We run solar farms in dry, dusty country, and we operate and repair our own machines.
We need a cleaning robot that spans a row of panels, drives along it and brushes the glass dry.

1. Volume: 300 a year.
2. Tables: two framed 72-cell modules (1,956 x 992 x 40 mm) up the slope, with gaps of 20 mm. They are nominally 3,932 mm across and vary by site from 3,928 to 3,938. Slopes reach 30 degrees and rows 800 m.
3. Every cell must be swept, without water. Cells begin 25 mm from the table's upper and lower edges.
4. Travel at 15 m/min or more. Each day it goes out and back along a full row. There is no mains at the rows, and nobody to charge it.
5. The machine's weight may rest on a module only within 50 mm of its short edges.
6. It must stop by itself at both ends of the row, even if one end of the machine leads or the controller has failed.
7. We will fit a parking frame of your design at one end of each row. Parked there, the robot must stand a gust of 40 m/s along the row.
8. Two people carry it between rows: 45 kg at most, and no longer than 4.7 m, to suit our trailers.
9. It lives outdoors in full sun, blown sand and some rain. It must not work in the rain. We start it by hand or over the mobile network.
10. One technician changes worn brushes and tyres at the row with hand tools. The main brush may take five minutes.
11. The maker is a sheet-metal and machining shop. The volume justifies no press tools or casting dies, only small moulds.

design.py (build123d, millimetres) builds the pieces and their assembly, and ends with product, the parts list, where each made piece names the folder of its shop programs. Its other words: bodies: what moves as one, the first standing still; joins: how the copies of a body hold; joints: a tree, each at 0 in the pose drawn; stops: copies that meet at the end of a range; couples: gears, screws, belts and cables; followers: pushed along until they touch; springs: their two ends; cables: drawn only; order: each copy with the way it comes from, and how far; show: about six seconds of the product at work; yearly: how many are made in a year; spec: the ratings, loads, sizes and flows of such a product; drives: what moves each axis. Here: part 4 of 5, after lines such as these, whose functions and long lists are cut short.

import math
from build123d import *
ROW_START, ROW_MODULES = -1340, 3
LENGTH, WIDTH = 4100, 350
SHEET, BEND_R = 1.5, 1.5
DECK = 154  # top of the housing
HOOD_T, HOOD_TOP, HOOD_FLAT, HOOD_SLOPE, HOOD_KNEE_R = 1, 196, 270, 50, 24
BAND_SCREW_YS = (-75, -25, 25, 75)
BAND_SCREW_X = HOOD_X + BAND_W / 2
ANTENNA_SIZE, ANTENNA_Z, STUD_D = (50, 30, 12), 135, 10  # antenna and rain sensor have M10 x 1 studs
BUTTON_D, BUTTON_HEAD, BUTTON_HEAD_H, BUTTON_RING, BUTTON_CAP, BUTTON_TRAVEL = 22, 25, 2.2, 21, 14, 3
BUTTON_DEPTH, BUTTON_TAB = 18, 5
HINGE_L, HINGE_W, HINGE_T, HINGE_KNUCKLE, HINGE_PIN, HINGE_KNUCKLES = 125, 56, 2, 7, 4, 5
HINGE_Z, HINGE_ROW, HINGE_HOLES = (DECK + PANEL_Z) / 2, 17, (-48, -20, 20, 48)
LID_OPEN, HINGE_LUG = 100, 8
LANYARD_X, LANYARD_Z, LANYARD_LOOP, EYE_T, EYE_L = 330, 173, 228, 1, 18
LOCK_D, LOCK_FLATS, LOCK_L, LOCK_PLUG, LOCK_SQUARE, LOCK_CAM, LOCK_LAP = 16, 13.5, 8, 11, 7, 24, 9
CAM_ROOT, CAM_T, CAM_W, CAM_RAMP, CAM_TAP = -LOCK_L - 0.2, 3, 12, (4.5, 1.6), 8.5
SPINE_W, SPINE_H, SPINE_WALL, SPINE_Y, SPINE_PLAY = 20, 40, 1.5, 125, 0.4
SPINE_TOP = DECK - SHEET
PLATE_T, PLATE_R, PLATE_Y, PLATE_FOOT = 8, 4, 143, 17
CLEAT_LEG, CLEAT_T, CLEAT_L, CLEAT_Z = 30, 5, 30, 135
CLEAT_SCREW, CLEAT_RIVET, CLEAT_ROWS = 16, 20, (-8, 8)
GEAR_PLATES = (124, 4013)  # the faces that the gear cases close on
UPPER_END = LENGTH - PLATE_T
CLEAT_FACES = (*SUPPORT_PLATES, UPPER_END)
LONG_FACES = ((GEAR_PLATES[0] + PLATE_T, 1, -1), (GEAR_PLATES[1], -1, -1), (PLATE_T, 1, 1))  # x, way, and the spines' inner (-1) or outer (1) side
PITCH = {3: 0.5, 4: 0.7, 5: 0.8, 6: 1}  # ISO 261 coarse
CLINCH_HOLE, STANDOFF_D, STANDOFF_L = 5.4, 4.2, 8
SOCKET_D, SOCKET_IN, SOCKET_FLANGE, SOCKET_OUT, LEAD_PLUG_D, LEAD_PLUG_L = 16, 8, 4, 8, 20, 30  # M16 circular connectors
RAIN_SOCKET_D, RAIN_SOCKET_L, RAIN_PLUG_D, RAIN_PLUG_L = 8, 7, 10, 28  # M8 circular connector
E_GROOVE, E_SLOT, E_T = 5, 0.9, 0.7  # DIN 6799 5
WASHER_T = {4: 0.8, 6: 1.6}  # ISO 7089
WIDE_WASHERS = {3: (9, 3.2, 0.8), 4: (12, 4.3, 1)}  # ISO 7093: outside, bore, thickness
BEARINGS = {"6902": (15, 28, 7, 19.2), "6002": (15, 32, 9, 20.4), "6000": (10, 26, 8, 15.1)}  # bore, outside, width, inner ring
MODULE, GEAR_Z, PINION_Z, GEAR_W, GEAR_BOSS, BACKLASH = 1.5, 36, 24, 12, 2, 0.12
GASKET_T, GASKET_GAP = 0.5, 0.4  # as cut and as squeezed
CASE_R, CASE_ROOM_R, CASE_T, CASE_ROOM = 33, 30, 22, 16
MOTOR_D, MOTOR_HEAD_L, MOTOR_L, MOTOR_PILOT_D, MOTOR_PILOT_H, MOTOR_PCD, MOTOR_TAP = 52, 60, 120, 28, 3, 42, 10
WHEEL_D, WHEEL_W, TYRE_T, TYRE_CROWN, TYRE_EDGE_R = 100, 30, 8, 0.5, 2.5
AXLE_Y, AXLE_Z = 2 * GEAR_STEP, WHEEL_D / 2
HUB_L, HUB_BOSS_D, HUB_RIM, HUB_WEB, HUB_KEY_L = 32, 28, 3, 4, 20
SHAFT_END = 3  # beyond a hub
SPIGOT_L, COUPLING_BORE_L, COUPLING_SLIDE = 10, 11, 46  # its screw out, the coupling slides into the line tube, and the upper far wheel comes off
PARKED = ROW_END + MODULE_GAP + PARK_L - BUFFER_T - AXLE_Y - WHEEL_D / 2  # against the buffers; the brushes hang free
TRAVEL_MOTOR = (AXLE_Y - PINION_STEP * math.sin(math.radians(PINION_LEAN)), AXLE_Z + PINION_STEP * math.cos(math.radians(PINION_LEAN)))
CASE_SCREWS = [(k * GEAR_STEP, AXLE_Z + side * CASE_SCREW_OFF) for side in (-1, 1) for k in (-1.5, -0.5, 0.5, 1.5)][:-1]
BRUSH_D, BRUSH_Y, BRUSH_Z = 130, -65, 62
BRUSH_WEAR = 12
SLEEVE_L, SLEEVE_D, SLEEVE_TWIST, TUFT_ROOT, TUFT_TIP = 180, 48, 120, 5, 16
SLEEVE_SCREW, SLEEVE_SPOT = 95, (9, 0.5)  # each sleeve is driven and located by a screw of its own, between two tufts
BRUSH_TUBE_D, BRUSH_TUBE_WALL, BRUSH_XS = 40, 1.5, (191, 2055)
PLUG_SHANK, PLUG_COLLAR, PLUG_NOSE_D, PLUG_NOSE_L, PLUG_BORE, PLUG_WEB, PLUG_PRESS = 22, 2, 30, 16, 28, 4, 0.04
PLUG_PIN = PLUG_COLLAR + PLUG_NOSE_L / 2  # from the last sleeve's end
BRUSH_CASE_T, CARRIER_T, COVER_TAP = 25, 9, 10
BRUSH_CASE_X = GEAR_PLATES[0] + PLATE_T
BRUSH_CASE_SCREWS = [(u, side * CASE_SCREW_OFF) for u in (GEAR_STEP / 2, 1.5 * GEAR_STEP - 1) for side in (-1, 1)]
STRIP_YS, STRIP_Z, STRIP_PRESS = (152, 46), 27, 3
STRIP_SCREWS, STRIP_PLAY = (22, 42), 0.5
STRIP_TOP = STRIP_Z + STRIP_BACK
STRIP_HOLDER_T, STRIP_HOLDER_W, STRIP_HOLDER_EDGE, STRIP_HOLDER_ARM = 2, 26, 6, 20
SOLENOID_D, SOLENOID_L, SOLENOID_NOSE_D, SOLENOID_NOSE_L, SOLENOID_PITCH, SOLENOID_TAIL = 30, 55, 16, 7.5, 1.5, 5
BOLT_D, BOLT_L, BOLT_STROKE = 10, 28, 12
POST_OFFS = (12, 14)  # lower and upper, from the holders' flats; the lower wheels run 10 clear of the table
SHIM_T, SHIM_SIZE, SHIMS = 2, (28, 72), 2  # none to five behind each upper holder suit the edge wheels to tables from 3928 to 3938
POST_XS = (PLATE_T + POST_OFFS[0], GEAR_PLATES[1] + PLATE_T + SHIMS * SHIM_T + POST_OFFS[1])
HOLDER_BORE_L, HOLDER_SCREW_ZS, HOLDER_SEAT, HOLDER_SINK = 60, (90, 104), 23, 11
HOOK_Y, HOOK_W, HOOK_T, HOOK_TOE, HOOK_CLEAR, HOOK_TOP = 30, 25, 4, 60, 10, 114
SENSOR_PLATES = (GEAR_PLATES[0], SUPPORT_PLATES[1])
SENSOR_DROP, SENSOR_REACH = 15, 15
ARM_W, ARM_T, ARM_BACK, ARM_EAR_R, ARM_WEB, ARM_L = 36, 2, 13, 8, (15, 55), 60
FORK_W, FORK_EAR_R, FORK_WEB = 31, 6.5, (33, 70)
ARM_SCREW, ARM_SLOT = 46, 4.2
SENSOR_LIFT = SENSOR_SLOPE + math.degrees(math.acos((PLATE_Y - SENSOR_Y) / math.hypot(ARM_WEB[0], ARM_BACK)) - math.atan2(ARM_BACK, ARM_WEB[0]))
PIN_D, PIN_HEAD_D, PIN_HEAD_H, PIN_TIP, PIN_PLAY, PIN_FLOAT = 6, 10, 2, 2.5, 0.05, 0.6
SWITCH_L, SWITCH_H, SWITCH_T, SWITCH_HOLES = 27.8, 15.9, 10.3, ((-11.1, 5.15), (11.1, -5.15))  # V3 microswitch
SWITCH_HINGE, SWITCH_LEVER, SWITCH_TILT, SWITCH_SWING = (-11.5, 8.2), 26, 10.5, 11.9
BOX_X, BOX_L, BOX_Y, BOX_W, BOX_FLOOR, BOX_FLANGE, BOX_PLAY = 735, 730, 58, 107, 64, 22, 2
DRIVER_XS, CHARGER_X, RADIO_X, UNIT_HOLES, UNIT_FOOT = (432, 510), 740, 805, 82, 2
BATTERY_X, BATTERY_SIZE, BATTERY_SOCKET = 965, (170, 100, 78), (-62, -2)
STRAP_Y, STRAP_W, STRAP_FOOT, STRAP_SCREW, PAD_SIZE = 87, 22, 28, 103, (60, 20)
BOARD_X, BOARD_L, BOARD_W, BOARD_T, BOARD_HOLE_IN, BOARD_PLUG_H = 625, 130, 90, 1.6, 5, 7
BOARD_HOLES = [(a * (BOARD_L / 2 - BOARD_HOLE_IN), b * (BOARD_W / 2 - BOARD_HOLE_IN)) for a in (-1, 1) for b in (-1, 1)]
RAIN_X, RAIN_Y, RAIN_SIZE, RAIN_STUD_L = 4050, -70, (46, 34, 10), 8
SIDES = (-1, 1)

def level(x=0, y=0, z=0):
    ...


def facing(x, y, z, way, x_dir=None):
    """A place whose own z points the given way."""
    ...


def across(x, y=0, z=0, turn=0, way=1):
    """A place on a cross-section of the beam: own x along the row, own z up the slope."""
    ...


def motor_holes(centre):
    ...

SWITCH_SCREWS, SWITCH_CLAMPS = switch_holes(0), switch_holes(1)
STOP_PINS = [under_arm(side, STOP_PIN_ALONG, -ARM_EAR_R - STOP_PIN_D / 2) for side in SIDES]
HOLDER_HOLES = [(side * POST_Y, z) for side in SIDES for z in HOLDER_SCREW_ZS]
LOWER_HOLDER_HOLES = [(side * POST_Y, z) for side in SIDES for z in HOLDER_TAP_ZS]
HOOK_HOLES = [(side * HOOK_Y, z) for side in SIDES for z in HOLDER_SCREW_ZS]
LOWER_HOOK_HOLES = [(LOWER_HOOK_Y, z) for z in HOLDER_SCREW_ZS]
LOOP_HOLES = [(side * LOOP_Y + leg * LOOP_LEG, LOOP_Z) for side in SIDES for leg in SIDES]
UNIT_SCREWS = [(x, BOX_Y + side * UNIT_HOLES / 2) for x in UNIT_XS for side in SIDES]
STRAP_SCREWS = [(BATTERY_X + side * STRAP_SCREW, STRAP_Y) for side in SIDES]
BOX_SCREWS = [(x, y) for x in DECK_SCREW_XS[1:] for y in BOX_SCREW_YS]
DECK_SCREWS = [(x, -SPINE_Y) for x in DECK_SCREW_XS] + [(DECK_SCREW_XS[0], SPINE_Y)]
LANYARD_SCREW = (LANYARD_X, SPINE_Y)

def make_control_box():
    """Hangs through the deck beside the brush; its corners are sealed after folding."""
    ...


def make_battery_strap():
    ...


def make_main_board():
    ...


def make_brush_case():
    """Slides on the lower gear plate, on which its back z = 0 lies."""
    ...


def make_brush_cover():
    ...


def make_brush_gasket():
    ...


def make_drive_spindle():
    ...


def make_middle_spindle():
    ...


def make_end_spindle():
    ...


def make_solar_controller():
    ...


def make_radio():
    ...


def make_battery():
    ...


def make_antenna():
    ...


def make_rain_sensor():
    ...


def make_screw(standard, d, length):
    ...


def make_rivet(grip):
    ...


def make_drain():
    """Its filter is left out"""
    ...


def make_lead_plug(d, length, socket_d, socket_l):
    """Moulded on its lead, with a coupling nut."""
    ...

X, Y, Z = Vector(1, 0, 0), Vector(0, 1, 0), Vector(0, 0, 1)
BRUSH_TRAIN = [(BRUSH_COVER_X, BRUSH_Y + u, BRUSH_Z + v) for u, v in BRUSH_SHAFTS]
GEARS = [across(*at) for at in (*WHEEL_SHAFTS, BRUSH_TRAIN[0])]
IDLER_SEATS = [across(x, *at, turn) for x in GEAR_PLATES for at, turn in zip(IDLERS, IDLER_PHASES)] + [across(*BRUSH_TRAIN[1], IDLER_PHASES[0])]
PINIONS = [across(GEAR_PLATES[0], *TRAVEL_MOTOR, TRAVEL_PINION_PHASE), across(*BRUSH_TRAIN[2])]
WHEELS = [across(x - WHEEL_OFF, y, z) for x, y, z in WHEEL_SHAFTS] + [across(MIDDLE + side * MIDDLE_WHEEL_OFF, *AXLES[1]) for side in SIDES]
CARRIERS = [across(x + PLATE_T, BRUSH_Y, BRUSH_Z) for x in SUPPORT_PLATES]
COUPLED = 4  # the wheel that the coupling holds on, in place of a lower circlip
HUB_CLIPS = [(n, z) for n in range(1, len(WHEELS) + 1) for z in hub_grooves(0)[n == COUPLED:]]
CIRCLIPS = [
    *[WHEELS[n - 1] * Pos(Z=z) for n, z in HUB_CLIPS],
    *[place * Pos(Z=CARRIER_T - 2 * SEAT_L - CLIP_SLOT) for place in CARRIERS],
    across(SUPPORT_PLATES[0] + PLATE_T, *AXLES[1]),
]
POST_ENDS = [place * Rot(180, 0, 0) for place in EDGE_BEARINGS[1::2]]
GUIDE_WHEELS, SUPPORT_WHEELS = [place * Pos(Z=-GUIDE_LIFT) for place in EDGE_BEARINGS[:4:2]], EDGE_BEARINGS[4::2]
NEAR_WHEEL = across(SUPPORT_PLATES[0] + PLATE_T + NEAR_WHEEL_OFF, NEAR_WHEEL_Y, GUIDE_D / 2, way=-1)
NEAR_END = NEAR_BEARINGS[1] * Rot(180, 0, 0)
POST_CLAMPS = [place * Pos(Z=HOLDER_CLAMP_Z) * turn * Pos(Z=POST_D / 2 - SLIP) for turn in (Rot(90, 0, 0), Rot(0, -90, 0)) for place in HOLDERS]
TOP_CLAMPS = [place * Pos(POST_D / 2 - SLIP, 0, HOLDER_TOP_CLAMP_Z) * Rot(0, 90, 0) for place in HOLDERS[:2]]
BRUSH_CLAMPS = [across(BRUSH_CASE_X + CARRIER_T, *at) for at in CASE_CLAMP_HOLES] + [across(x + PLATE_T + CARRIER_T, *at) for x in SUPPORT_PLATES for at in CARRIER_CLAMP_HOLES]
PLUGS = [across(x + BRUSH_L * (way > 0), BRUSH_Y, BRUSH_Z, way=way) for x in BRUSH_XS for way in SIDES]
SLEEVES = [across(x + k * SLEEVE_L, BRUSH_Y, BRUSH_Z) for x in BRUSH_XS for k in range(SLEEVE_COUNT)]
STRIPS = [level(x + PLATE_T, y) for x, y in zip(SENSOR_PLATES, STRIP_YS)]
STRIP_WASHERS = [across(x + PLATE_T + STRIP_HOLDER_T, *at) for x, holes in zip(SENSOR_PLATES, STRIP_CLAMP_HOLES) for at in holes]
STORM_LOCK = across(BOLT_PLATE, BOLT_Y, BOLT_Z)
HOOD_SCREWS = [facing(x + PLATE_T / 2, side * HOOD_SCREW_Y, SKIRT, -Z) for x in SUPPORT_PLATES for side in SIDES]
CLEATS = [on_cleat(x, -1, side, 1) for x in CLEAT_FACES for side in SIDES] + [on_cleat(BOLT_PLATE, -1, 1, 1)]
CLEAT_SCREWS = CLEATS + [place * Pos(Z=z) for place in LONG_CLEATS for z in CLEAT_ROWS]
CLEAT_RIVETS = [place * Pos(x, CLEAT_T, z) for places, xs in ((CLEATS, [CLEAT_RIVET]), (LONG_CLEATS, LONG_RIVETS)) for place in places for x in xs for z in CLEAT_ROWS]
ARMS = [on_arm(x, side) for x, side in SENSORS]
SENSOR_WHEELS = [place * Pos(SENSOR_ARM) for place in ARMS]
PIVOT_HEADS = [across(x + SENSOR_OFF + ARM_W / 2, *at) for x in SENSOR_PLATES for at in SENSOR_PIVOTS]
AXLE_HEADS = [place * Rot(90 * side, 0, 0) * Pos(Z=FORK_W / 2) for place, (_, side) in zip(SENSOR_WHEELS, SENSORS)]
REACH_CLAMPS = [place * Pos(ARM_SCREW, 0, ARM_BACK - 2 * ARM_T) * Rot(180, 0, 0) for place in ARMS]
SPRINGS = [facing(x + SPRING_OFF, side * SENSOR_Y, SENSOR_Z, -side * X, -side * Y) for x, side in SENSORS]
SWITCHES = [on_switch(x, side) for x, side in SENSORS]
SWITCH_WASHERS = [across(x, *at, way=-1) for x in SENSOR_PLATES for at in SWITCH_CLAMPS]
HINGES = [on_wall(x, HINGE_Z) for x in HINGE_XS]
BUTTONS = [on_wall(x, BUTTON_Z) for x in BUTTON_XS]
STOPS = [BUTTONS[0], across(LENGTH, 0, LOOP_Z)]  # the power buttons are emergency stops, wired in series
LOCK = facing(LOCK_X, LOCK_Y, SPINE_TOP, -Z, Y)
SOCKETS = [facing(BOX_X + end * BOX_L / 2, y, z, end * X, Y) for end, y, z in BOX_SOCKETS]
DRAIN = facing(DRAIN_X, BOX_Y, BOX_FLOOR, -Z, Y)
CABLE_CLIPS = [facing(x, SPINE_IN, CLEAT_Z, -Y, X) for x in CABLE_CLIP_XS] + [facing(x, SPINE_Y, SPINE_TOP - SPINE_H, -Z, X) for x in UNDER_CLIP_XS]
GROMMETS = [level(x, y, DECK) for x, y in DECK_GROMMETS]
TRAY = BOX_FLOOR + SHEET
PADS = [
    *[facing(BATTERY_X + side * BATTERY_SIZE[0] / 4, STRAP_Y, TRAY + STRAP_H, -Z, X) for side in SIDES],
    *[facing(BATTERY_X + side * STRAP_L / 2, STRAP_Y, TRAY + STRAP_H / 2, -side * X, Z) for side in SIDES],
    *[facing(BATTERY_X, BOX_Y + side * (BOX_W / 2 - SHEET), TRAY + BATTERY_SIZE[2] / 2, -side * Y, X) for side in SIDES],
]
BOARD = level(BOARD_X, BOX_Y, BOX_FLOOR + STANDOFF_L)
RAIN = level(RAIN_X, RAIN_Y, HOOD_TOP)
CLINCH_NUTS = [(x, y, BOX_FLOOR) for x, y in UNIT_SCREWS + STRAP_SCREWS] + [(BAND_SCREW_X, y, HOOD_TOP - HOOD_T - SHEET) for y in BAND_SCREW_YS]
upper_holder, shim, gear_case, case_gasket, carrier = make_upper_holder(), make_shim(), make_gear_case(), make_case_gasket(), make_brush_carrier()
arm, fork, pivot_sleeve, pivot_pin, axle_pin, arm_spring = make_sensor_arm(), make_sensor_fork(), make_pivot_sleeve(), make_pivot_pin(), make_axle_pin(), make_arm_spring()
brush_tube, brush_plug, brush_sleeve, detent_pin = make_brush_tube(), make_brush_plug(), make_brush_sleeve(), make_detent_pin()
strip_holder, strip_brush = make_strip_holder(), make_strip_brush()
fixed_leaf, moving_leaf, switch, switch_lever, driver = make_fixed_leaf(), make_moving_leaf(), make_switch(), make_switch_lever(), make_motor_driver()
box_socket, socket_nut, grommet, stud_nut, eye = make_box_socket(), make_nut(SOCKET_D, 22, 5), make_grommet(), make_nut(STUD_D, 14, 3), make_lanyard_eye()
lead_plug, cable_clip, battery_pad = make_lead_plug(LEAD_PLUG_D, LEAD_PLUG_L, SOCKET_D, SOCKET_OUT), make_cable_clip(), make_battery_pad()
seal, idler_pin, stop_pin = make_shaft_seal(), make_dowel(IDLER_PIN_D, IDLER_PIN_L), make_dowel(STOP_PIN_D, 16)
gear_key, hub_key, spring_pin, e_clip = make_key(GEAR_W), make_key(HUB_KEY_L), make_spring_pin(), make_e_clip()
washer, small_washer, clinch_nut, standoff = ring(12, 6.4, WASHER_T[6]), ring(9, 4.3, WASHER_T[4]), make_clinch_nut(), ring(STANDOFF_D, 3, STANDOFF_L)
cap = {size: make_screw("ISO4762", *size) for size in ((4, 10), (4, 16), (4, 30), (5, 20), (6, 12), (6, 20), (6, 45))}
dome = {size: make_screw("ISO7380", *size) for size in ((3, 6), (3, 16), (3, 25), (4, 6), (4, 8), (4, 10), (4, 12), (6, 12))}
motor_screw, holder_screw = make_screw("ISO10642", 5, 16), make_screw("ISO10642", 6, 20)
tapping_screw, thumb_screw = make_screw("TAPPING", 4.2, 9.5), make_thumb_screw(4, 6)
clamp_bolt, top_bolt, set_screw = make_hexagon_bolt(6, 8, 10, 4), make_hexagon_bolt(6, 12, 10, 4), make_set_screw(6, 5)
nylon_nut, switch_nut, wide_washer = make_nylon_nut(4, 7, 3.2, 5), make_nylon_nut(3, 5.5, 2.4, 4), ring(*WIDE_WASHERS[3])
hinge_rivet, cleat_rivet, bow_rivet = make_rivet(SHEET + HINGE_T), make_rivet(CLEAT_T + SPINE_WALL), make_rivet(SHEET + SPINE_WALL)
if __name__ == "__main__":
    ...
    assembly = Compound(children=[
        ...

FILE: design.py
        *[place * Pos(Z=-grip - PIN_FLOAT - E_SLOT) * e_clip for heads, grip in ((PIVOT_HEADS, ARM_W), (AXLE_HEADS, FORK_W)) for place in heads],  # E-clip
        *[place * arm_spring for place in SPRINGS],  # Arm spring
        *[across(x, *at) * stop_pin for x in SENSOR_PLATES for at in STOP_PINS],  # Stop pin
        *[place * switch for place in SWITCHES],  # Limit switch
        *[place * switch_lever for place in SWITCHES],  # Switch lever
        across(BRUSH_CASE_X, BRUSH_Y, BRUSH_Z) * make_brush_case(),  # Brush case-1
        across(BRUSH_CASE_X + BRUSH_CASE_T, BRUSH_Y, BRUSH_Z) * make_brush_gasket(),  # Brush gasket-1
        GEARS[4] * make_brush_cover(),  # Brush cover-1
        GEARS[4] * make_drive_spindle(),  # Drive spindle-1
        *[place * carrier for place in CARRIERS],  # Brush carrier
        CARRIERS[0] * Pos(Z=CARRIER_T) * make_middle_spindle(),  # Middle spindle-1
        CARRIERS[1] * Pos(Z=CARRIER_T) * make_end_spindle(),  # End spindle-1
        *[place * brush_plug for place in PLUGS],  # Brush plug
        *[across(x + PLUG_COLLAR, BRUSH_Y, BRUSH_Z) * brush_tube for x in BRUSH_XS],  # Brush tube
        *[place * brush_sleeve for place in SLEEVES],  # Brush sleeve
        *[place * Pos(SLEEVE_D / 2 - SLEEVE_SPOT[1], 0, SLEEVE_SCREW) * Rot(0, 90, 0) * tapping_screw for place in SLEEVES],  # Sleeve screw
        *[place * strip_holder for place in STRIPS],  # Strip holder
        *[place * strip_brush for place in STRIPS],  # Strip brush
        *[place * Pos(-PLUG_NOSE_D / 2, 0, PLUG_PIN) * Rot(0, -90, 0) * detent_pin for place in PLUGS],  # Detent pin
        level(BOX_X, BOX_Y, BOX_FLOOR) * make_control_box(),  # Control box-1
        BOARD * make_main_board(),  # Main board-1
        *[level(x, BOX_Y, TRAY) * driver for x in DRIVER_XS],  # Motor driver
        level(CHARGER_X, BOX_Y, TRAY) * make_solar_controller(),  # Solar controller-1
        level(RADIO_X, BOX_Y, TRAY) * make_radio(),  # Radio-1
        level(BATTERY_X, BOX_Y, TRAY) * make_battery(),  # Battery-1
        level(BATTERY_X, STRAP_Y, TRAY) * make_battery_strap(),  # Battery strap-1
        *[place * battery_pad for place in PADS],  # Battery pad
        across(0, 0, ANTENNA_Z, way=-1) * make_antenna(),  # Antenna-1
        RAIN * make_rain_sensor(),  # Rain sensor-1
        *[place * stud_nut for place in (across(PLATE_T, 0, ANTENNA_Z), RAIN * Pos(Z=-HOOD_T - 3))],  # Stud nut
        RAIN * Pos(Z=-RAIN_STUD_L) * Rot(180, 0, 0) * make_lead_plug(RAIN_PLUG_D, RAIN_PLUG_L, RAIN_SOCKET_D, RAIN_SOCKET_L),  # Rain plug-1
        *[place * box_socket for place in SOCKETS],  # Box socket
        *[place * Pos(Z=SOCKET_FLANGE) * lead_plug for place in SOCKETS],  # Lead plug
        DRAIN * make_drain(),  # Drain-1
        *[place * Pos(Z=-SHEET - 5) * socket_nut for place in (*SOCKETS, DRAIN)],  # Socket nut
        *[place * cable_clip for place in CABLE_CLIPS],  # Cable clip
        *[place * grommet for place in GROMMETS],  # Grommet
        *[place * Pos(CLEAT_T, CLEAT_SCREW) * Rot(0, 90, 0) * cap[6, 12] for place in CLEAT_SCREWS],  # Cleat screw
        *[place * Rot(-90, 0, 0) * cleat_rivet for place in CLEAT_RIVETS],  # Cleat rivet
        *[across(x, *at, way=way) * cap[5, 20] for x, way in ((PLATE_T, 1), (UPPER_END, -1)) for at in LOOP_HOLES],  # Loop screw
        *[across(x - GASKET_GAP - CASE_T, *at, way=-1) * cap[4, 30] for x in GEAR_PLATES for at in CASE_SCREWS],  # Case screw
        *[GEARS[4] * Pos(u, v, PLATE_T) * cap[4, 16] for u, v in BRUSH_CASE_SCREWS],  # Cover screw
        *[across(x + 0.1, *at, way=-1) * motor_screw for x, *centre in ((GEAR_PLATES[0], *TRAVEL_MOTOR), BRUSH_TRAIN[2]) for at in motor_holes(centre)],  # Motor screw
        *[across(0.08, *at, way=-1) * holder_screw for at in LOWER_HOLDER_HOLES],  # Holder screw
        *[across(POST_XS[1] - POST_OFFS[1] + HOLDER_SEAT, *at) * cap[6, 45] for at in HOLDER_HOLES],  # Shim screw
        *[place * Pos(Z=8) * clamp_bolt for place in POST_CLAMPS[:6]],  # Post bolt
        *[place * Pos(Z=12) * top_bolt for place in TOP_CLAMPS],  # Top bolt
        *[place * Pos(Z=5) * set_screw for place in POST_CLAMPS[6:]],  # Post set screw
        *[place * washer for place in POST_ENDS + BRUSH_CLAMPS + [NEAR_END]],  # Washer
        *[place * Pos(Z=WASHER_T[6]) * dome[6, 12] for place in POST_ENDS],  # Wheel screw
        NEAR_END * Pos(Z=WASHER_T[6]) * make_screw("ISO7380", 6, 35),  # Near wheel screw-1
        *[place * Pos(Z=WASHER_T[6]) * cap[6, 20] for place in BRUSH_CLAMPS],  # Height screw
        *[across(x + PLATE_T + HOOK_T, *at) * cap[6, 12] for x, holes in ((GEAR_PLATES[1], HOOK_HOLES), (0, LOWER_HOOK_HOLES)) for at in holes],  # Hook screw
        *[place * Pos(x, 0, STRIP_TOP + STRIP_HOLDER_T) * dome[4, 8] for place in STRIPS for x in STRIP_SCREWS],  # Strip screw
        *[place * small_washer for place in STRIP_WASHERS],  # Strip washer
        *[place * Pos(Z=WASHER_T[4]) * cap[4, 10] for place in STRIP_WASHERS],  # Strip clamp screw
        *[place * small_washer for place in REACH_CLAMPS],  # Reach washer
        *[place * Pos(Z=WASHER_T[4]) * nylon_nut for place in REACH_CLAMPS],  # Reach nut
        *[place * Pos(ARM_SCREW, 0, ARM_BACK) * dome[4, 12] for place in ARMS],  # Reach screw
        *[across(x + PLATE_T + SWITCH_T, *at) * dome[3, 16] for x in SENSOR_PLATES for at in SWITCH_SCREWS],  # Switch screw
        *[across(x + PLATE_T + SWITCH_T, *at) * dome[3, 25] for x in SENSOR_PLATES for at in SWITCH_CLAMPS],  # Switch clamp screw
        *[place * wide_washer for place in SWITCH_WASHERS],  # Switch washer
        *[place * Pos(Z=WIDE_WASHERS[3][2]) * switch_nut for place in SWITCH_WASHERS],  # Switch nut
        *[level(x, y, z) * tapping_screw for places, z in ((DECK_SCREWS, DECK), (BOX_SCREWS, DECK + SHEET), ([LANYARD_SCREW], DECK + EYE_T)) for x, y in places],  # Deck screw
        *[place * small_washer for place in HOOD_SCREWS],  # Hood washer
        *[place * Pos(Z=WASHER_T[4]) * dome[4, 10] for place in HOOD_SCREWS],  # Hood screw
        *[place * Pos(side * HINGE_ROW, u, HINGE_T) * hinge_rivet for side in SIDES for place in HINGES for u in HINGE_HOLES],  # Hinge rivet
        *[level(BAND_SCREW_X, side * SPINE_Y, SPINE_TOP + SHEET) * bow_rivet for side in SIDES],  # Bow rivet
        facing(LANYARD_X, WIDTH / 2, LANYARD_Z, Y) * make_rivet(SHEET + EYE_T),  # Lanyard rivet-1
        *[level(BAND_SCREW_X, y, HOOD_TOP + SHEET) * dome[4, 8] for y in BAND_SCREW_YS],  # Band screw
        *[facing(*at, -Z) * clinch_nut for at in CLINCH_NUTS],  # Clinch nut
        *[level(x, y, TRAY + UNIT_FOOT) * dome[4, 6] for x, y in UNIT_SCREWS],  # Unit screw
        *[level(x, y, TRAY + SHEET) * thumb_screw for x, y in STRAP_SCREWS],  # Thumb screw
        *[BOARD * Pos(u, v, -STANDOFF_L) * standoff for u, v in BOARD_HOLES],  # Standoff
        *[BOARD * Pos(u, v, BOARD_T) * dome[3, 6] for u, v in BOARD_HOLES],  # Board screw
    ])


# ---------------------------------------------------------------- the product


def made(name, material, finish, **more):
    return {name: {"folder": name.lower().replace(" ", "_"), "material": material, "finish": finish, **more}}


def bought(name, kind, material=None, finish=None, grams=None, **more):
    return {name: {"bought": kind, **({"material": material, "finish": finish, "grams": grams} if material else {}), **more}}


def thread(male, d, pitch, start, end):
    return {"male": male, "d": d, "pitch": pitch, "from": list(start), "to": list(end)}


def copies(name, *numbers):
    return [f"{name}-{n}" for n in numbers]


def run(name, first, last):
    return copies(name, *range(first, last + 1))


def bearing(size, n):
    return [f"Inner ring {size}-{n}", f"Outer ring {size}-{n}"]


def xyz(point):
    return [round(v, 3) for v in (point.position if isinstance(point, Location) else point)]


def joint(name, on, place, axis, kind="hinge", moves=None, **more):
    return {"name": name, "type": kind, "on": on, "moves": moves or name, "at": xyz(place), "axis": xyz(axis), **more}


def put(names, way, travel, **more):
    return {"put": names, "from": xyz(way), "travel": travel, **more}


def group(name, first, *steps):
    return {"group": name, "steps": [{"put": first}, *steps]}


def own(place, way):
    """A way that is given in a place's own axes."""
    return (place * Pos(way)).position - place.position


SHEET_ALLOY, PLATE_ALLOY, PROFILE_ALLOY, STAINLESS = "aluminium 5052-H32", "aluminium 6061-T6", "aluminium 6063-T6", "stainless steel 303"
ACETAL = "acetal (POM)"
WHITE, BLACK, NATURAL, BRIGHT = "#dcdcda paint", "black paint", "aluminium", "stainless steel"
ARRAY = "photovoltaic table of six 72-cell modules, with parking frame and storm ratchet"
CHARGING_PANEL = "framed solar panel 1120 x 350 x 35, 60 W 35 V"
HINGE = "torque hinge 125 x 56 x 2, stainless, 2.5 N m, with stop at 100 degrees"  # the two and its weight keep the lid open in a wind of 12 m/s
CAM_LOCK = "cam lock 16 x 8, sealed, keyed alike, with long-necked keys"
POWER_BUTTON = "panel emergency stop 22 mm, short, red 30 mm mushroom head, latching, turned to release, direct opening contact 5 A, IP65"
START_BUTTON = "panel push button 22 mm, short, momentary, flush, 5 A, lit green 24 V"
LIMIT_SWITCH = "lever microswitch V3, lever 26 mm, operating position 15.2, pretravel 4, overtravel 1.6, 5 A 250 V, sealed IP67"
SOLENOID = "locking solenoid 30 x 55, 24 V 8 W continuous, spring-extended bolt 10 with 12 of stroke, side load 1500 N, IP65"
TRAVEL_GEARMOTOR = "brushless planetary gear motor 52 mm, 24 V 60 W, 25:1, 120 rpm, Hall sensors, spring-applied brake 0.3 N m 24 V 6 W, IP65"
BRUSH_GEARMOTOR = "brushless planetary gear motor 52 mm, 24 V 60 W, 14:1, 214 rpm, Hall sensors, IP65"
MOTOR_THREADS = [thread(False, 5, PITCH[5], (u, v, 0), (u, v, MOTOR_TAP)) for u, v in motor_holes((0, 0))]
SOCKET_THREAD = thread(True, SOCKET_D, 1.5, (0, 0, 0), (0, 0, -SOCKET_IN))
BUTTON_THREAD = [thread(True, BUTTON_D, 1, (0, 0, 0), (0, 0, 6 - BUTTON_DEPTH))]

PIECES = {
    **made("Hood", SHEET_ALLOY, WHITE),
    **made("Housing", SHEET_ALLOY, WHITE),
    **made("Band", SHEET_ALLOY, WHITE),
    **made("Bow", SHEET_ALLOY, NATURAL),
    **made("Loop", PLATE_ALLOY, WHITE),
    **made("Lid gasket", "foam", "black"),
    **made("Near spine", PROFILE_ALLOY, NATURAL),
    **made("Far spine", PROFILE_ALLOY, NATURAL),
    **made("Cleat", PLATE_ALLOY, NATURAL),
    **made("Long cleat", PLATE_ALLOY, NATURAL),
    **made("Lower end plate", PLATE_ALLOY, WHITE),
    **made("Upper end plate", PLATE_ALLOY, WHITE),
    **made("Support plate", PLATE_ALLOY, "black anodised aluminium"),
    **made("Sensor plate", PLATE_ALLOY, "black anodised aluminium"),
    **made("Lower gear plate", PLATE_ALLOY, "black anodised aluminium"),
    **made("Upper gear plate", PLATE_ALLOY, "black anodised aluminium"),
    **made("Bolt plate", PLATE_ALLOY, "black anodised aluminium"),
    **made("Gear case", PLATE_ALLOY, "black anodised aluminium"),
    **made("Case gasket", "rubber NBR", "black rubber"),
    **made("Gear", "steel C45", "steel"),
    **made("Idler", ACETAL, "white plastic"),
    **made("Pinion", "steel C45", "steel"),
    **made("Near shaft", STAINLESS, BRIGHT),
    **made("Lower shaft", STAINLESS, BRIGHT),
    **made("Upper shaft", STAINLESS, BRIGHT),
    **made("Middle shaft", STAINLESS, BRIGHT),
    **made("Coupling", STAINLESS, BRIGHT),
    **made("Line tube", PROFILE_ALLOY, NATURAL),
    **made("Wheel hub", PLATE_ALLOY, "black anodised aluminium"),
    **made("Tyre", "TPU", "#b8902c plastic"),
    **made("Post holder", PLATE_ALLOY, WHITE),
    **made("Upper holder", PLATE_ALLOY, WHITE),
    **made("Post", STAINLESS, BRIGHT),
    **made("Near axle", STAINLESS, BRIGHT),
    **made("Guide hub", PLATE_ALLOY, "gold anodised aluminium"),
    **made("Guide tyre", "TPU", "#e6e4dc plastic"),
    **made("Support wheel", ACETAL, "black plastic"),
    **made("Shim", SHEET_ALLOY, NATURAL),
    **made("Hook", "stainless steel 304", BRIGHT),
    **made("Sensor arm", "steel DC01", BLACK),
    **made("Sensor fork", "steel DC01", BLACK),
    **made("Sensor hub", "PA6", "black plastic"),
    **made("Sensor tyre", "TPU", "black plastic"),
    **made("Pivot sleeve", "brass C360", "brass"),
    **made("Pivot pin", STAINLESS, BRIGHT),
    **made("Axle pin", STAINLESS, BRIGHT),
    **made("Arm spring", "stainless spring steel 301", BRIGHT, flexible=True),
    **made("Brush case", PLATE_ALLOY, "black anodised aluminium"),
    **made("Brush gasket", "rubber NBR", "black rubber"),
    **made("Brush cover", PLATE_ALLOY, "black anodised aluminium"),
    **made("Drive spindle", STAINLESS, BRIGHT),
    **made("Brush carrier", PLATE_ALLOY, "black anodised aluminium"),
    **made("Middle spindle", STAINLESS, BRIGHT),
    **made("End spindle", STAINLESS, BRIGHT),
    **made("Brush plug", PLATE_ALLOY, NATURAL),
    **made("Brush tube", PROFILE_ALLOY, NATURAL),
    **made("Strip holder", "steel DC01", BLACK),
    **made("Control box", SHEET_ALLOY, NATURAL),
    **made("Battery strap", SHEET_ALLOY, NATURAL),
    **made("Battery pad", "foam", "black"),
    **made("Main board", "FR4", "green"),
    **bought("Array", ARRAY, "aluminium and glass", NATURAL, 150000, prop=True),
    **bought("Array cells", ARRAY, "glass", "#16233f plastic", 2000, prop=True),
    **bought("Panel frame", CHARGING_PANEL, "aluminium", "#dcdcda paint", 700),
    **bought("Panel laminate", CHARGING_PANEL, "glass", "#c9ccd0 plastic", 3000),
    **bought("Panel cells", CHARGING_PANEL, "silicon", "#1b1c22 plastic", 150),
    **bought("Fixed leaf", HINGE, "stainless steel 304", BRIGHT, 72),
    **bought("Moving leaf", HINGE, "stainless steel 304", BRIGHT, 58),
    **bought("Lanyard eye", "wire rope lanyard 2 mm, 515 between its swaged eyes, stainless", "stainless steel 304", BRIGHT, 1.6),
    **bought("Lock barrel", CAM_LOCK, "zinc die-cast", "chrome", 8, threads=[thread(True, LOCK_D, 1, (0, 0, 0), (0, 0, -LOCK_L))]),
    **bought("Lock plug", CAM_LOCK, "zinc die-cast", "chrome", 6, threads=[thread(False, 4, PITCH[4], (0, 0, CAM_ROOT - CAM_T), (0, 0, CAM_ROOT - CAM_T + CAM_TAP))]),
    **bought("Lock cam", "cranked cam 24 for a 7 mm square, with ramps", "steel", "zinc steel", 7.5),
    **bought("Cam washer", "large washer ISO7093 M4, 12 x 1, stainless", "stainless steel 304", BRIGHT, 0.8),
    **bought("Cam screw", "ISO7380 M4x8"),
    **bought("Lock nut", "panel nut M16 x 1", "zinc steel", "zinc steel", 2.2, threads=[thread(False, LOCK_D, 1, (0, 0, 0), (0, 0, 2.5))]),
    **bought("Power button", POWER_BUTTON, "stainless steel 304", BRIGHT, 24, threads=BUTTON_THREAD),
    **bought("Red ring", POWER_BUTTON, "PC", "#ff4a3c plastic", 0.3),
    **bought("Power cap", POWER_BUTTON, "PC", "#d0241c plastic", 10),
    **bought("Start button", START_BUTTON, "stainless steel 304", BRIGHT, 24, threads=BUTTON_THREAD),
    **bought("Green ring", START_BUTTON, "PC", "#19c878 plastic", 0.3),
    **bought("Start cap", START_BUTTON, "PC", "#12a058 plastic", 0.5),
    **bought("Button nut", "panel nut M22 x 1", "brass", "nickel", 5, threads=[thread(False, BUTTON_D, 1, (0, 0, 0), (0, 0, 3))]),
    **bought("Travel motor", TRAVEL_GEARMOTOR, "steel", BLACK, 1450, threads=MOTOR_THREADS),
    **bought("Travel motor shaft", TRAVEL_GEARMOTOR, "steel", "steel", 50),
    **bought("Brush motor", BRUSH_GEARMOTOR, "steel", BLACK, 1200, threads=MOTOR_THREADS),
    **bought("Brush motor shaft", BRUSH_GEARMOTOR, "steel", "steel", 50),
    **bought("Storm lock", SOLENOID, "steel", "zinc steel", 210, threads=[thread(True, SOLENOID_NOSE_D, SOLENOID_PITCH, (0, 0, 0), (0, 0, SOLENOID_NOSE_L))]),
    **bought("Storm bolt", SOLENOID, "stainless steel 420", BRIGHT, 17),
    **bought("Brush sleeve", "tufted roller brush segment 130 x 40 x 179, glass-filled core with a fixing hole", "nylon bristles", "black", 130),
    **bought("Strip brush", "lath brush 120 x 10 x 38, aluminium back with two M4, fanned ends", "nylon bristles", "black", 33, threads=[
        thread(False, 4, PITCH[4], (x, 0, STRIP_TOP), (x, 0, STRIP_Z)) for x in STRIP_SCREWS]),
    **bought("Limit switch", LIMIT_SWITCH, "pbt", "black plastic", 6.1),
    **bought("Switch lever", LIMIT_SWITCH, "stainless steel 304", BRIGHT, 0.6),
    **bought("Motor driver", "brushless motor driver 24 V 8 A, potted", "aluminium", BLACK, 110),
    **bought("Solar controller", "MPPT solar charge controller 24 V 3 A for lithium batteries, potted", "aluminium", "blue paint", 110),
    **bought("Radio", "4G and remote control module 5 V 2 W", "ABS", "dark grey plastic", 50),
    **bought("Battery", "lithium battery pack 24 V 10 Ah with protection board, thermistor, switch and display", "ABS", "blue plastic", 1900),
    **bought("Antenna", "4G antenna, stud mount, IP67", "ASA", "grey plastic", 25, threads=[thread(True, STUD_D, 1, (0, 0, 0), (0, 0, -PLATE_T - 7))]),
    **bought("Stud nut", "panel nut M10 x 1", "brass", "nickel", 2, threads=[thread(False, STUD_D, 1, (0, 0, 0), (0, 0, 3))]),
    **bought("Rain sensor", "rain sensor 5 V, stud mount with M8 socket, IP67", "ASA", "light grey plastic", 25, threads=[
        thread(True, STUD_D, 1, (0, 0, 0), (0, 0, -RAIN_STUD_L)), thread(True, RAIN_SOCKET_D, 1, (0, 0, -RAIN_STUD_L), (0, 0, -RAIN_STUD_L - RAIN_SOCKET_L))]),
    **bought("Rain plug", "circular plug M8, 3 poles, keyed, IP67, with a two-core branch", "pa6", "black plastic", 5, threads=[thread(False, RAIN_SOCKET_D, 1, (0, 0, 0), (0, 0, RAIN_SOCKET_L))]),
    **bought("Box socket", "circular panel socket M16 with pigtail, 10 A, IP67, each keyed to its own plug", "pa6", "black plastic", 10, threads=[
        SOCKET_THREAD, thread(True, SOCKET_D, 0.75, (0, 0, SOCKET_FLANGE), (0, 0, SOCKET_FLANGE + SOCKET_OUT))]),
    **bought("Lead plug", "circular plug M16, 10 A, keyed, IP67", "pa6", "black plastic", 12, threads=[thread(False, SOCKET_D, 0.75, (0, 0, 0), (0, 0, SOCKET_OUT))]),
    **bought("Drain", "breather drain M16 x 1.5, IP66", "pa6", "black plastic", 4, threads=[SOCKET_THREAD]),
    **bought("Socket nut", "locknut M16 x 1.5, nylon", "pa6", "black plastic", 1.3, threads=[thread(False, SOCKET_D, 1.5, (0, 0, 0), (0, 0, 5))]),
    **bought("Cable clip", "push-in cable clip for two leads of 4 to 5, for a 4.2 hole", "pa6", "black plastic", 1.2),
    **bought("Grommet", "slit push-in rubber grommet for a 16 mm hole, 16 x 4, 1.5 mm panel", "rubber", "black rubber", 1.6, flexible=True),
    **{f"{side} ring {size}": {"bought": f"BEARING {size}"} for size in BEARINGS for side in ("Inner", "Outer")},
    **bought("Shaft seal", "rotary shaft seal 15 x 26 x 7, type A, nbr", "rubber", "black rubber", 5.5),
    **bought("Idler pin", "ISO2338 10x28"),
    **bought("Stop pin", "hardened dowel pin 5 m6 x 16, stainless, ISO 8734", "stainless steel 420", BRIGHT, 2.4),
    **bought("Gear key", "parallel key DIN 6885 form A 5 x 5 x 12", "steel C45", "steel", 2.1),
    **bought("Hub key", "parallel key DIN 6885 form A 5 x 5 x 20, stainless", "stainless steel 316", BRIGHT, 3.7),
    **bought("Circlip", "shaft circlip DIN 471 15 x 1, groove 14.3 x 1.1, stainless", "stainless spring steel 301", BRIGHT, 0.7, flexible=True),
    **bought("Pinion circlip", "shaft circlip DIN 471 12 x 1, groove 11.5 x 1.1", "spring steel", "blackened steel", 0.5, flexible=True),
    **bought("Bore circlip", "bore circlip DIN 472 26 x 1.2, groove 27.2 x 1.3, stainless", "stainless spring steel 301", BRIGHT, 1.6, flexible=True),
    **bought("E-clip", "DIN6799 5"),
    **bought("Spring pin", "slotted spring pin ISO 8752 5 x 18, stainless", "stainless spring steel 301", BRIGHT, 1.8),
    **bought("Detent pin", "detent pin 6 x 30 with knob, stainless", "stainless steel 304", BRIGHT, 12),
    **bought("Cleat screw", "ISO4762 M6x12"),
    **bought("Hook screw", "ISO4762 M6x12"),
    **bought("Height screw", "ISO4762 M6x20"),
    **bought("Holder screw", "ISO10642 M6x20"),
    **bought("Shim screw", "ISO4762 M6x45"),
    **bought("Loop screw", "ISO4762 M5x20"),
    **bought("Reach screw", "ISO7380 M4x12"),
    **bought("Reach nut", "ISO10511 M4"),
    **bought("Cover screw", "ISO4762 M4x16"),
    **bought("Case screw", "ISO4762 M4x30"),
    **bought("Coupling screw", "ISO4762 M5x20"),
    **bought("Switch screw", "ISO7380 M3x16"),
    **bought("Switch clamp screw", "ISO7380 M3x25"),
    **bought("Switch washer", "large washer ISO7093 M3, 9 x 0.8, stainless", "stainless steel 304", BRIGHT, 0.35),
    **bought("Switch nut", "ISO10511 M3"),
    **bought("Keeper washer", "large washer ISO7093 M3, 9 x 0.8, stainless", "stainless steel 304", BRIGHT, 0.35),
    **bought("Keeper screw", "ISO7380 M3x6"),
    **bought("Motor screw", "ISO10642 M5x16"),
    **bought("Wheel screw", "ISO7380 M6x12"),
    **bought("Near wheel screw", "ISO7380 M6x35"),
    **bought("Hood screw", "ISO7380 M4x10"),
    **bought("Strip screw", "ISO7380 M4x8"),
    **bought("Strip clamp screw", "ISO4762 M4x10"),
    **bought("Band screw", "ISO7380 M4x8"),
    **bought("Unit screw", "ISO7380 M4x6"),
    **bought("Board screw", "ISO7380 M3x6"),
    **bought("Post bolt", "ISO4017 M6x8"),
    **bought("Top bolt", "ISO4017 M6x12"),
    **bought("Post set screw", "ISO4026 M6x5"),
    **bought("Deck screw", "TAPPING 4.2x9.5"),
    **bought("Sleeve screw", "TAPPING 4.2x9.5"),

    **bought("Thumb screw", "knurled thumb screw M4 x 6, with a neck 8 x 93, head 16 x 9", "aluminium", NATURAL, 18, threads=[thread(True, 4, PITCH[4], (0, 0, 0), (0, 0, -6))]),
    **bought("Washer", "ISO7089 M6"),
    **bought("Reach washer", "ISO7089 M4"),
    **bought("Hood washer", "ISO7089 M4"),
    **bought("Strip washer", "ISO7089 M4"),
    **bought("Clinch nut", "CLINCH M4"),
    **bought("Standoff", "STANDOFF M3x8"),
    **bought("Cleat rivet", "steel blind rivet 4 x 12, dome, stainless, grip 6.5 to 8.5", "stainless steel 304", BRIGHT, 1.6, set=True),
    **bought("Hinge rivet", "sealed blind rivet 4 x 9.5, dome, aluminium, grip 3.2 to 4.8", "aluminium", NATURAL, 0.7, set=True),
    **bought("Lanyard rivet", "sealed blind rivet 4 x 8, dome, aluminium, grip 0.5 to 3.2", "aluminium", NATURAL, 0.7, set=True),
    **bought("Bow rivet", "blind rivet 4 x 8, dome, aluminium, grip 3 to 5", "aluminium", NATURAL, 0.7, set=True),
}

ENDS = dict(zip(("near", "far"), (1, 2)))
SENSING = dict(zip(("near", "far", "upper near", "upper far"), (1, 2, 3, 4)))
SWEEPING = dict(zip(("lower", "upper"), (1, 2)))
MIDDLE_CLIP = f"Circlip-{len(CIRCLIPS)}"
OFF_THE_ROW = {"near": ROW_START + AXLE_Y + WHEEL_D / 2, "far": PARKED}  # where the sensor wheels have dropped


def hub_clips(n):
    """The circlips of a wheel, the lower one first."""
    return [f"Circlip-{k}" for k, (hub, _) in enumerate(HUB_CLIPS, 1) if hub == n]


def wheel(n):
    return [f"Wheel hub-{n}", f"Tyre-{n}", f"Hub key-{n}", *hub_clips(n)]


def geared(n):
    return [f"Gear-{n}", f"Gear key-{n}", f"Inner ring 6902-{n}", f"Inner ring 6002-{n}", *wheel(n)]


BODIES = {
    "array": ["Array-1", "Array cells-1"],
    "chassis": [
        *[f"{name}-1" for name in (
            "Hood", "Housing", "Band", "Bow", "Lid gasket", "Lock barrel", "Lock nut", "Power button", "Red ring", "Start button", "Green ring",
            "Near spine", "Far spine", "Lower end plate", "Upper end plate", "Lower gear plate", "Upper gear plate", "Travel motor",
            "Control box", "Main board", "Solar controller", "Radio", "Battery", "Battery strap", "Antenna", "Rain sensor", "Lanyard eye")],
        "Support plate-1", "Sensor plate-1", "Bolt plate-1", "Storm lock-1", "Drain-1", "Rain plug-1",
        "Near axle-1", "Near wheel screw-1", "Power button-2", "Red ring-2",
        *[copy for name, count in {
            "Loop": 4, "Fixed leaf": 2, "Button nut": 3, "Stud nut": 2, "Cleat": len(CLEATS), "Long cleat": 6, "Gear case": 2, "Case gasket": 2, "Idler pin": 6,
            "Outer ring 6902": 4, "Outer ring 6002": 4, "Shaft seal": 4, "Post holder": 2, "Upper holder": 2, "Shim": 2 * SHIMS, "Post": 4, "Inner ring 6000": 10, "Hook": 3,
            "Pivot sleeve": 4, "Arm spring": 4, "Stop pin": 4, "Limit switch": 4, "Motor driver": 2,
            "Box socket": len(SOCKETS), "Lead plug": len(SOCKETS), "Socket nut": len(SOCKETS) + 1, "Grommet": 4, "Cable clip": len(CABLE_CLIPS),
            "Cleat screw": len(CLEAT_SCREWS), "Cleat rivet": len(CLEAT_RIVETS), "Loop screw": 8, "Case screw": 14, "Motor screw": 4, "Holder screw": 4, "Shim screw": 4, "Post bolt": 6,
            "Top bolt": 2, "Post set screw": 2, "Washer": 11, "Wheel screw": 4, "Height screw": 6, "Hook screw": 6, "Strip washer": 4, "Strip clamp screw": 4,
            "Switch screw": 4, "Switch clamp screw": 4, "Switch washer": 4, "Switch nut": 4, "Deck screw": 12,
            "Hood washer": 4, "Hood screw": 4, "Hinge rivet": 8, "Bow rivet": 2, "Band screw": 4, "Clinch nut": 14, "Unit screw": 8,
            "Battery pad": len(PADS), "Thumb screw": 2, "Standoff": 4, "Board screw": 4}.items() for copy in run(name, 1, count)],
        "Outer ring 6902-7", *run("Keeper washer", 1, 2), *run("Keeper screw", 1, 2),
    ],
    "line shaft": [
        "Lower shaft-1", "Middle shaft-1", "Upper shaft-1", "Coupling-1", "Coupling screw-1",
        *run("Line tube", 1, 2), *run("Spring pin", 1, 4), "Inner ring 6902-7", MIDDLE_CLIP, *geared(2), *geared(4), *wheel(5), *wheel(6)],
    "lower near wheel": ["Near shaft-1", *geared(1)],
    "upper near wheel": ["Near shaft-2", *geared(3)],
    "middle near wheel": ["Guide hub-3", "Guide tyre-3", "Bore circlip-5", *copies("Outer ring 6000", 9, 10)],
    "travel pinion": ["Travel motor shaft-1", "Pinion-1", "Pinion circlip-1"],
    **{f"idler {n}": [f"Idler-{n}"] for n in range(1, 8)},
    "brush frame": ["Brush case-1", "Brush gasket-1", "Brush cover-1", "Brush motor-1", "Idler pin-7", *run("Cover screw", 1, 4), *run("Motor screw", 5, 8), *run("Brush carrier", 1, 2), *copies("Outer ring 6902", 5, 6, 8, 9, 10, 11)],
    "brush": [
        "Drive spindle-1", "Middle spindle-1", "End spindle-1", "Gear-5", "Gear key-5", *copies("Inner ring 6902", 5, 6, 8, 9, 10, 11), *run("Circlip", len(HUB_CLIPS) + 1, len(HUB_CLIPS) + len(CARRIERS)),
        *run("Brush tube", 1, 2), *run("Brush plug", 1, 4), *run("Detent pin", 1, 4), *run("Brush sleeve", 1, len(SLEEVES)), *run("Sleeve screw", 1, len(SLEEVES))],
    "brush pinion": ["Brush motor shaft-1", "Pinion-2", "Pinion circlip-2"],
    **{f"{end} strip": [f"Strip holder-{n}", f"Strip brush-{n}", *copies("Strip screw", 2 * n - 1, 2 * n)] for end, n in SWEEPING.items()},
    "storm bolt": ["Storm bolt-1"],
    **{f"{end} guide wheel": [f"Guide hub-{n}", f"Guide tyre-{n}", f"Bore circlip-{n + 2}", *copies("Outer ring 6000", 2 * n - 1, 2 * n)] for end, n in ENDS.items()},
    **{f"{end} support wheel": [f"Support wheel-{n}", f"Bore circlip-{n}", *copies("Outer ring 6000", 2 * n + 3, 2 * n + 4)] for end, n in ENDS.items()},
    **{f"{end} sensor": [f"Sensor arm-{n}", f"Pivot pin-{n}", f"E-clip-{n}", f"Reach screw-{n}", f"Reach washer-{n}", f"Reach nut-{n}"] for end, n in SENSING.items()},
    **{f"{end} reach": [f"Sensor fork-{n}", f"Axle pin-{n}", f"E-clip-{n + 4}"] for end, n in SENSING.items()},
    **{f"{end} sensor wheel": [f"Sensor hub-{n}", f"Sensor tyre-{n}"] for end, n in SENSING.items()},
    **{f"{end} switch": [f"Switch lever-{n}"] for end, n in SENSING.items()},
    "lid": ["Panel frame-1", "Panel laminate-1", "Panel cells-1", *run("Moving leaf", 1, 2), *run("Hinge rivet", 9, 16), "Lanyard eye-2", "Lanyard rivet-1"],
    "lock": ["Lock plug-1", "Lock cam-1", "Cam washer-1", "Cam screw-1"],
    "power button": ["Power cap-1"],
    "upper power button": ["Power cap-2"],
    "start button": ["Start cap-1"],
}

SHAFTS = ["Near shaft-1", "Lower shaft-1", "Near shaft-2", "Upper shaft-1"]
GEAR_PLATE_COPIES = ["Lower gear plate-1", "Upper gear plate-1"]
THIN_SEATS = [  # housing and shaft that each 6902 is pressed into and on to
    *[(GEAR_PLATE_COPIES[k // 2], name) for k, name in enumerate(SHAFTS)],
    ("Brush cover-1", "Drive spindle-1"), (None, "Drive spindle-1"), ("Support plate-1", "Middle shaft-1"),
    *[("Brush carrier-1", "Middle spindle-1")] * 2, *[("Brush carrier-2", "End spindle-1")] * 2,
]
EDGE_HUBS = [*run("Guide hub", 1, 2), *run("Support wheel", 1, 2), "Guide hub-3"]
JOINS = [
    *[[ring_, mate, "press"] for n, mates in enumerate(THIN_SEATS, 1) for ring_, mate in zip(bearing("6902", n)[::-1], mates) if mate],
    *[[f"Inner ring 6002-{n}", name, "press"] for n, name in enumerate(SHAFTS, 1)],
    *[[f"Outer ring 6000-{n}", EDGE_HUBS[(n - 1) // 2], "press"] for n in range(1, 11)],
    *[[f"Shaft seal-{n}", f"Gear case-{(n + 1) // 2}", "press"] for n in range(1, 5)],
    *[[f"Idler pin-{n}", name, "press"] for n, name in enumerate([*[GEAR_PLATE_COPIES[0]] * 3, *[GEAR_PLATE_COPIES[1]] * 3, "Brush cover-1"], 1)],
    *[[f"{name}-{n}", "Lower gear plate-1" if n < 3 else "Sensor plate-1", "press"] for name in ("Pivot sleeve", "Stop pin") for n in SENSING.values()],
    *[[f"Spring pin-{n}", f"Line tube-{(n + 1) // 2}", "press"] for n in range(1, 5)],
    *[[f"Tyre-{n}", f"Wheel hub-{n}", "overmould"] for n in range(1, 7)],
    *[[f"{kind} tyre-{n}", f"{kind} hub-{n}", "overmould"] for kind, ends in (("Guide", ENDS), ("Sensor", SENSING)) for n in ends.values()],
    ["Guide tyre-3", "Guide hub-3", "overmould"],
    *[[f"Brush plug-{n}", f"Brush tube-{(n + 1) // 2}", "press"] for n in range(1, 5)],
    *[[f"Detent pin-{n}", f"Brush plug-{n}", "snap"] for n in range(1, 5)],
    *[[copy, "Far spine-1", "snap"] for copy in run("Cable clip", 1, len(CABLE_CLIPS))],
    *[[copy, "Control box-1", "press"] for copy in run("Clinch nut", 1, 10) + run("Standoff", 1, 4)],
    *[[copy, "Bow-1", "press"] for copy in run("Clinch nut", 11, 14)],
    ["Control box-1", "Housing-1", "glue"],  # sealant, whose bead also closes the box's corners and the gaps at its ends
    ["Lid gasket-1", "Housing-1", "glue"],
    *[[copy, "Battery strap-1", "glue"] for copy in run("Battery pad", 1, 4)],
    *[[copy, "Control box-1", "glue"] for copy in run("Battery pad", 5, 6)],
    ["Panel cells-1", "Panel laminate-1", "glue"],
    *[[f"{colour} ring-1", f"{name} button-1", "glue"] for colour, name in (("Red", "Power"), ("Green", "Start"))],  # fixed in the buttons as bought
    ["Red ring-2", "Power button-2", "glue"],
]

JOINTS = [
    joint("travel", "array", WHEELS[1], Y, "slide", "chassis", range=list(OFF_THE_ROW.values()), comes_out=True),  # it is rolled on and off at the open end of the row
    joint("line shaft", "chassis", GEARS[1], X),
    joint("lower near wheel", "chassis", GEARS[0], X),
    joint("upper near wheel", "chassis", GEARS[2], X),
    joint("middle near wheel", "chassis", NEAR_WHEEL, X),
    joint("travel pinion", "chassis", PINIONS[0], X),
    *[joint(f"idler {n}", "chassis" if n < 7 else "brush frame", place, X) for n, place in enumerate(IDLER_SEATS, 1)],
    joint("brush height", "chassis", BRUSH_CLAMPS[0], -Z, "slide", "brush frame", range=[0, BRUSH_WEAR], after={"travel": PARKED}, holds_by=["Washer-5", "Brush case-1"]),
    *[joint(f"{end} strip", "chassis", STRIP_WASHERS[2 * n - 2], -Z, "slide", range=[0, BRUSH_WEAR], after={"travel": PARKED}, holds_by=[f"Strip washer-{2 * n - 1}", f"Strip holder-{n}"]) for end, n in SWEEPING.items()],
    joint("storm bolt", "chassis", STORM_LOCK, X, "slide", range=[0, BOLT_STROKE], after={"travel": PARKED}),
    joint("brush", "brush frame", GEARS[4], X),
    joint("brush pinion", "brush frame", PINIONS[1], X),
    *[joint(f"{end} guide wheel", "chassis", GUIDE_WHEELS[n - 1], Z) for end, n in ENDS.items()],
    *[joint(f"{end} support wheel", "chassis", SUPPORT_WHEELS[n - 1], Z) for end, n in ENDS.items()],
    *[joint(f"{end} sensor", "chassis", ARMS[n - 1], own(ARMS[n - 1], Y), range=[-SENSOR_LIFT, SENSOR_DROP], after={"travel": OFF_THE_ROW[end.split()[-1]]}) for end, n in SENSING.items()],
    *[joint(f"{end} reach", f"{end} sensor", REACH_CLAMPS[n - 1], own(ARMS[n - 1], X), "slide", range=[-SENSOR_REACH, 0], holds_by=[f"Reach washer-{n}", f"Sensor fork-{n}"]) for end, n in SENSING.items()],
    *[joint(f"{end} sensor wheel", f"{end} reach", SENSOR_WHEELS[n - 1], X) for end, n in SENSING.items()],
    *[joint(f"{end} switch", "chassis", SWITCHES[n - 1] * Pos(*SWITCH_HINGE), own(SWITCHES[n - 1], -Z), range=[0, SWITCH_SWING]) for end, n in SENSING.items()],
    joint("lid", "chassis", HINGES[0] * Pos(Z=HINGE_KNUCKLE / 2), X, range=[0, LID_OPEN], after={"lock": 90}, holds_by=["Moving leaf-1", "Fixed leaf-1"]),
    joint("lock", "chassis", LOCK, Z, range=[0, 90]),
    joint("power button", "chassis", BUTTONS[0], Y, "slide", range=[0, BUTTON_TRAVEL]),
    joint("upper power button", "chassis", STOPS[1], -X, "slide", range=[0, BUTTON_TRAVEL]),
    joint("start button", "chassis", BUTTONS[1], Y, "slide", range=[0, BUTTON_TRAVEL]),
]


def mesh(follows, drive, gears, ratio=-1):
    return {"follows": follows, "drive": drive, "ratio": ratio, "between": gears}


COUPLES = [
    mesh("travel pinion", "line shaft", ["Pinion-1", "Gear-2"], -GEAR_Z / PINION_Z),
    *[couple for k, end in enumerate(("lower", "upper")) for couple in (
        mesh(f"idler {3 * k + 3}", "line shaft", [f"Idler-{3 * k + 3}", f"Gear-{2 * k + 2}"]),
        mesh(f"idler {3 * k + 2}", f"idler {3 * k + 3}", copies("Idler", 3 * k + 2, 3 * k + 3)),
        mesh(f"idler {3 * k + 1}", f"idler {3 * k + 2}", copies("Idler", 3 * k + 1, 3 * k + 2)),
        mesh(f"{end} near wheel", f"idler {3 * k + 1}", [f"Gear-{2 * k + 1}", f"Idler-{3 * k + 1}"]))],
    mesh("idler 7", "brush", ["Idler-7", "Gear-5"]),
    mesh("brush pinion", "idler 7", ["Pinion-2", "Idler-7"], -GEAR_Z / PINION_Z),
]

# Order of assembly


def tyred(hub, tread, *path):
    return [group(tread.lower(), [hub], put([tread], X, WHEEL_W + 5)), {"put": [f"@{tread.lower()}"], "path": [xyz(move) for move in path]}]


def gear_shaft(n, name, case_bearing):
    return group(f"gear shaft {n}", [name], put(case_bearing, -X, 160), put([f"Gear key-{n}"], Y, 8), put([f"Gear-{n}"], X, 90))


def fit_wheel(n, way, travel):
    inner_clip, outer_clip = hub_clips(n)[::-1] if way == -X else hub_clips(n)
    return [put([inner_clip], way, travel), put([f"Hub key-{n}"], Y, 8), *tyred(f"Wheel hub-{n}", f"Tyre-{n}", way * travel), put([outer_clip], way, travel)]


def fit_end_wheel(n):
    """The end wheels go on last, as they do when their tyres are worn: in from the side, and up their shafts."""
    side, end = SIDES[(n - 1) % 2] * Y, SPIGOT_L if n == COUPLED else SHAFT_END
    tread, hub = tyred(f"Wheel hub-{n}", f"Tyre-{n}", -X * (HUB_L + end + 1), side * 2 * WHEEL_D)
    if n == COUPLED:
        return [tread, {**hub, "aside": {"Coupling-1": xyz(-X * COUPLING_SLIDE)}}, put(["Coupling screw-1"], Y, 35)]
    return [tread, hub, {"put": hub_clips(n)[:1], "path": [xyz(-X * 2 * end), xyz(side * WHEEL_D)]}]


def fit_idlers(*numbers):
    return [put([f"Idler-{n}"], -X, 30) for n in numbers]


def fit_motor(n, name):
    return [put([f"{name}-1", f"{name} shaft-1"], X, 40), put(run("Motor screw", 4 * n - 3, 4 * n), -X, 20), put([f"Pinion-{n}"], -X, 20), put([f"Pinion circlip-{n}"], -X, 6)]


def gearbox(k):
    """Steps that build the lower (0) or upper (1) gearbox on its plate."""
    shafts = (2 * k + 1, 2 * k + 2)
    return [
        *[put(bearing("6902", n), -X, 12) for n in shafts],
        put(run("Idler pin", 3 * k + 1, 3 * k + 3), -X, 12),
        *(fit_motor(1, "Travel motor") if k == 0 else []),
        *[step for n in shafts for step in (gear_shaft(n, SHAFTS[n - 1], bearing("6002", n)), put([f"@gear shaft {n}"], -X, 90))],
        *fit_idlers(3 * k + 1, 3 * k + 2, 3 * k + 3),
        put([f"Case gasket-{k + 1}"], -X, 180),
        group(f"case {k + 1}", [f"Gear case-{k + 1}"], put(copies("Shaft seal", *shafts), X, 40)),
        put([f"@case {k + 1}"], -X, 180),
        put(run("Case screw", 7 * k + 1, 7 * k + 7), -X, 35),
        *[step for n in shafts for step in (put(hub_clips(n)[-1:], -X, 60), put([f"Hub key-{n}"], Y, 8))],
    ]


def fit_cleats(k):
    return [put(copies("Cleat", 2 * k + 1, 2 * k + 2), -X, 20), put(copies("Cleat screw", 2 * k + 1, 2 * k + 2), -X, 15)]


def rivet_cleats():
    sides = [*SIDES * len(CLEAT_FACES), 1]
    return [put([copy for k, on in enumerate(sides) if on == side for copy in run("Cleat rivet", 2 * k + 1, 2 * k + 2)], side * Y, 12) for side in SIDES]


def fit_long_cleats(k):
    way, first = LONG_FACES[k][1] * X, len(CLEATS) + 4 * k + 1
    return [put(copies("Long cleat", 2 * k + 1, 2 * k + 2), way, 20), put(run("Cleat screw", first, first + 3), way, 15)]


def rivet_long_cleats(k):
    first = 2 * len(CLEATS) + 8 * k + 1
    return [put(run("Cleat rivet", first + 4 * m, first + 4 * m + 3), LONG_FACES[k][2] * side * Y, 12) for m, side in enumerate(SIDES)]
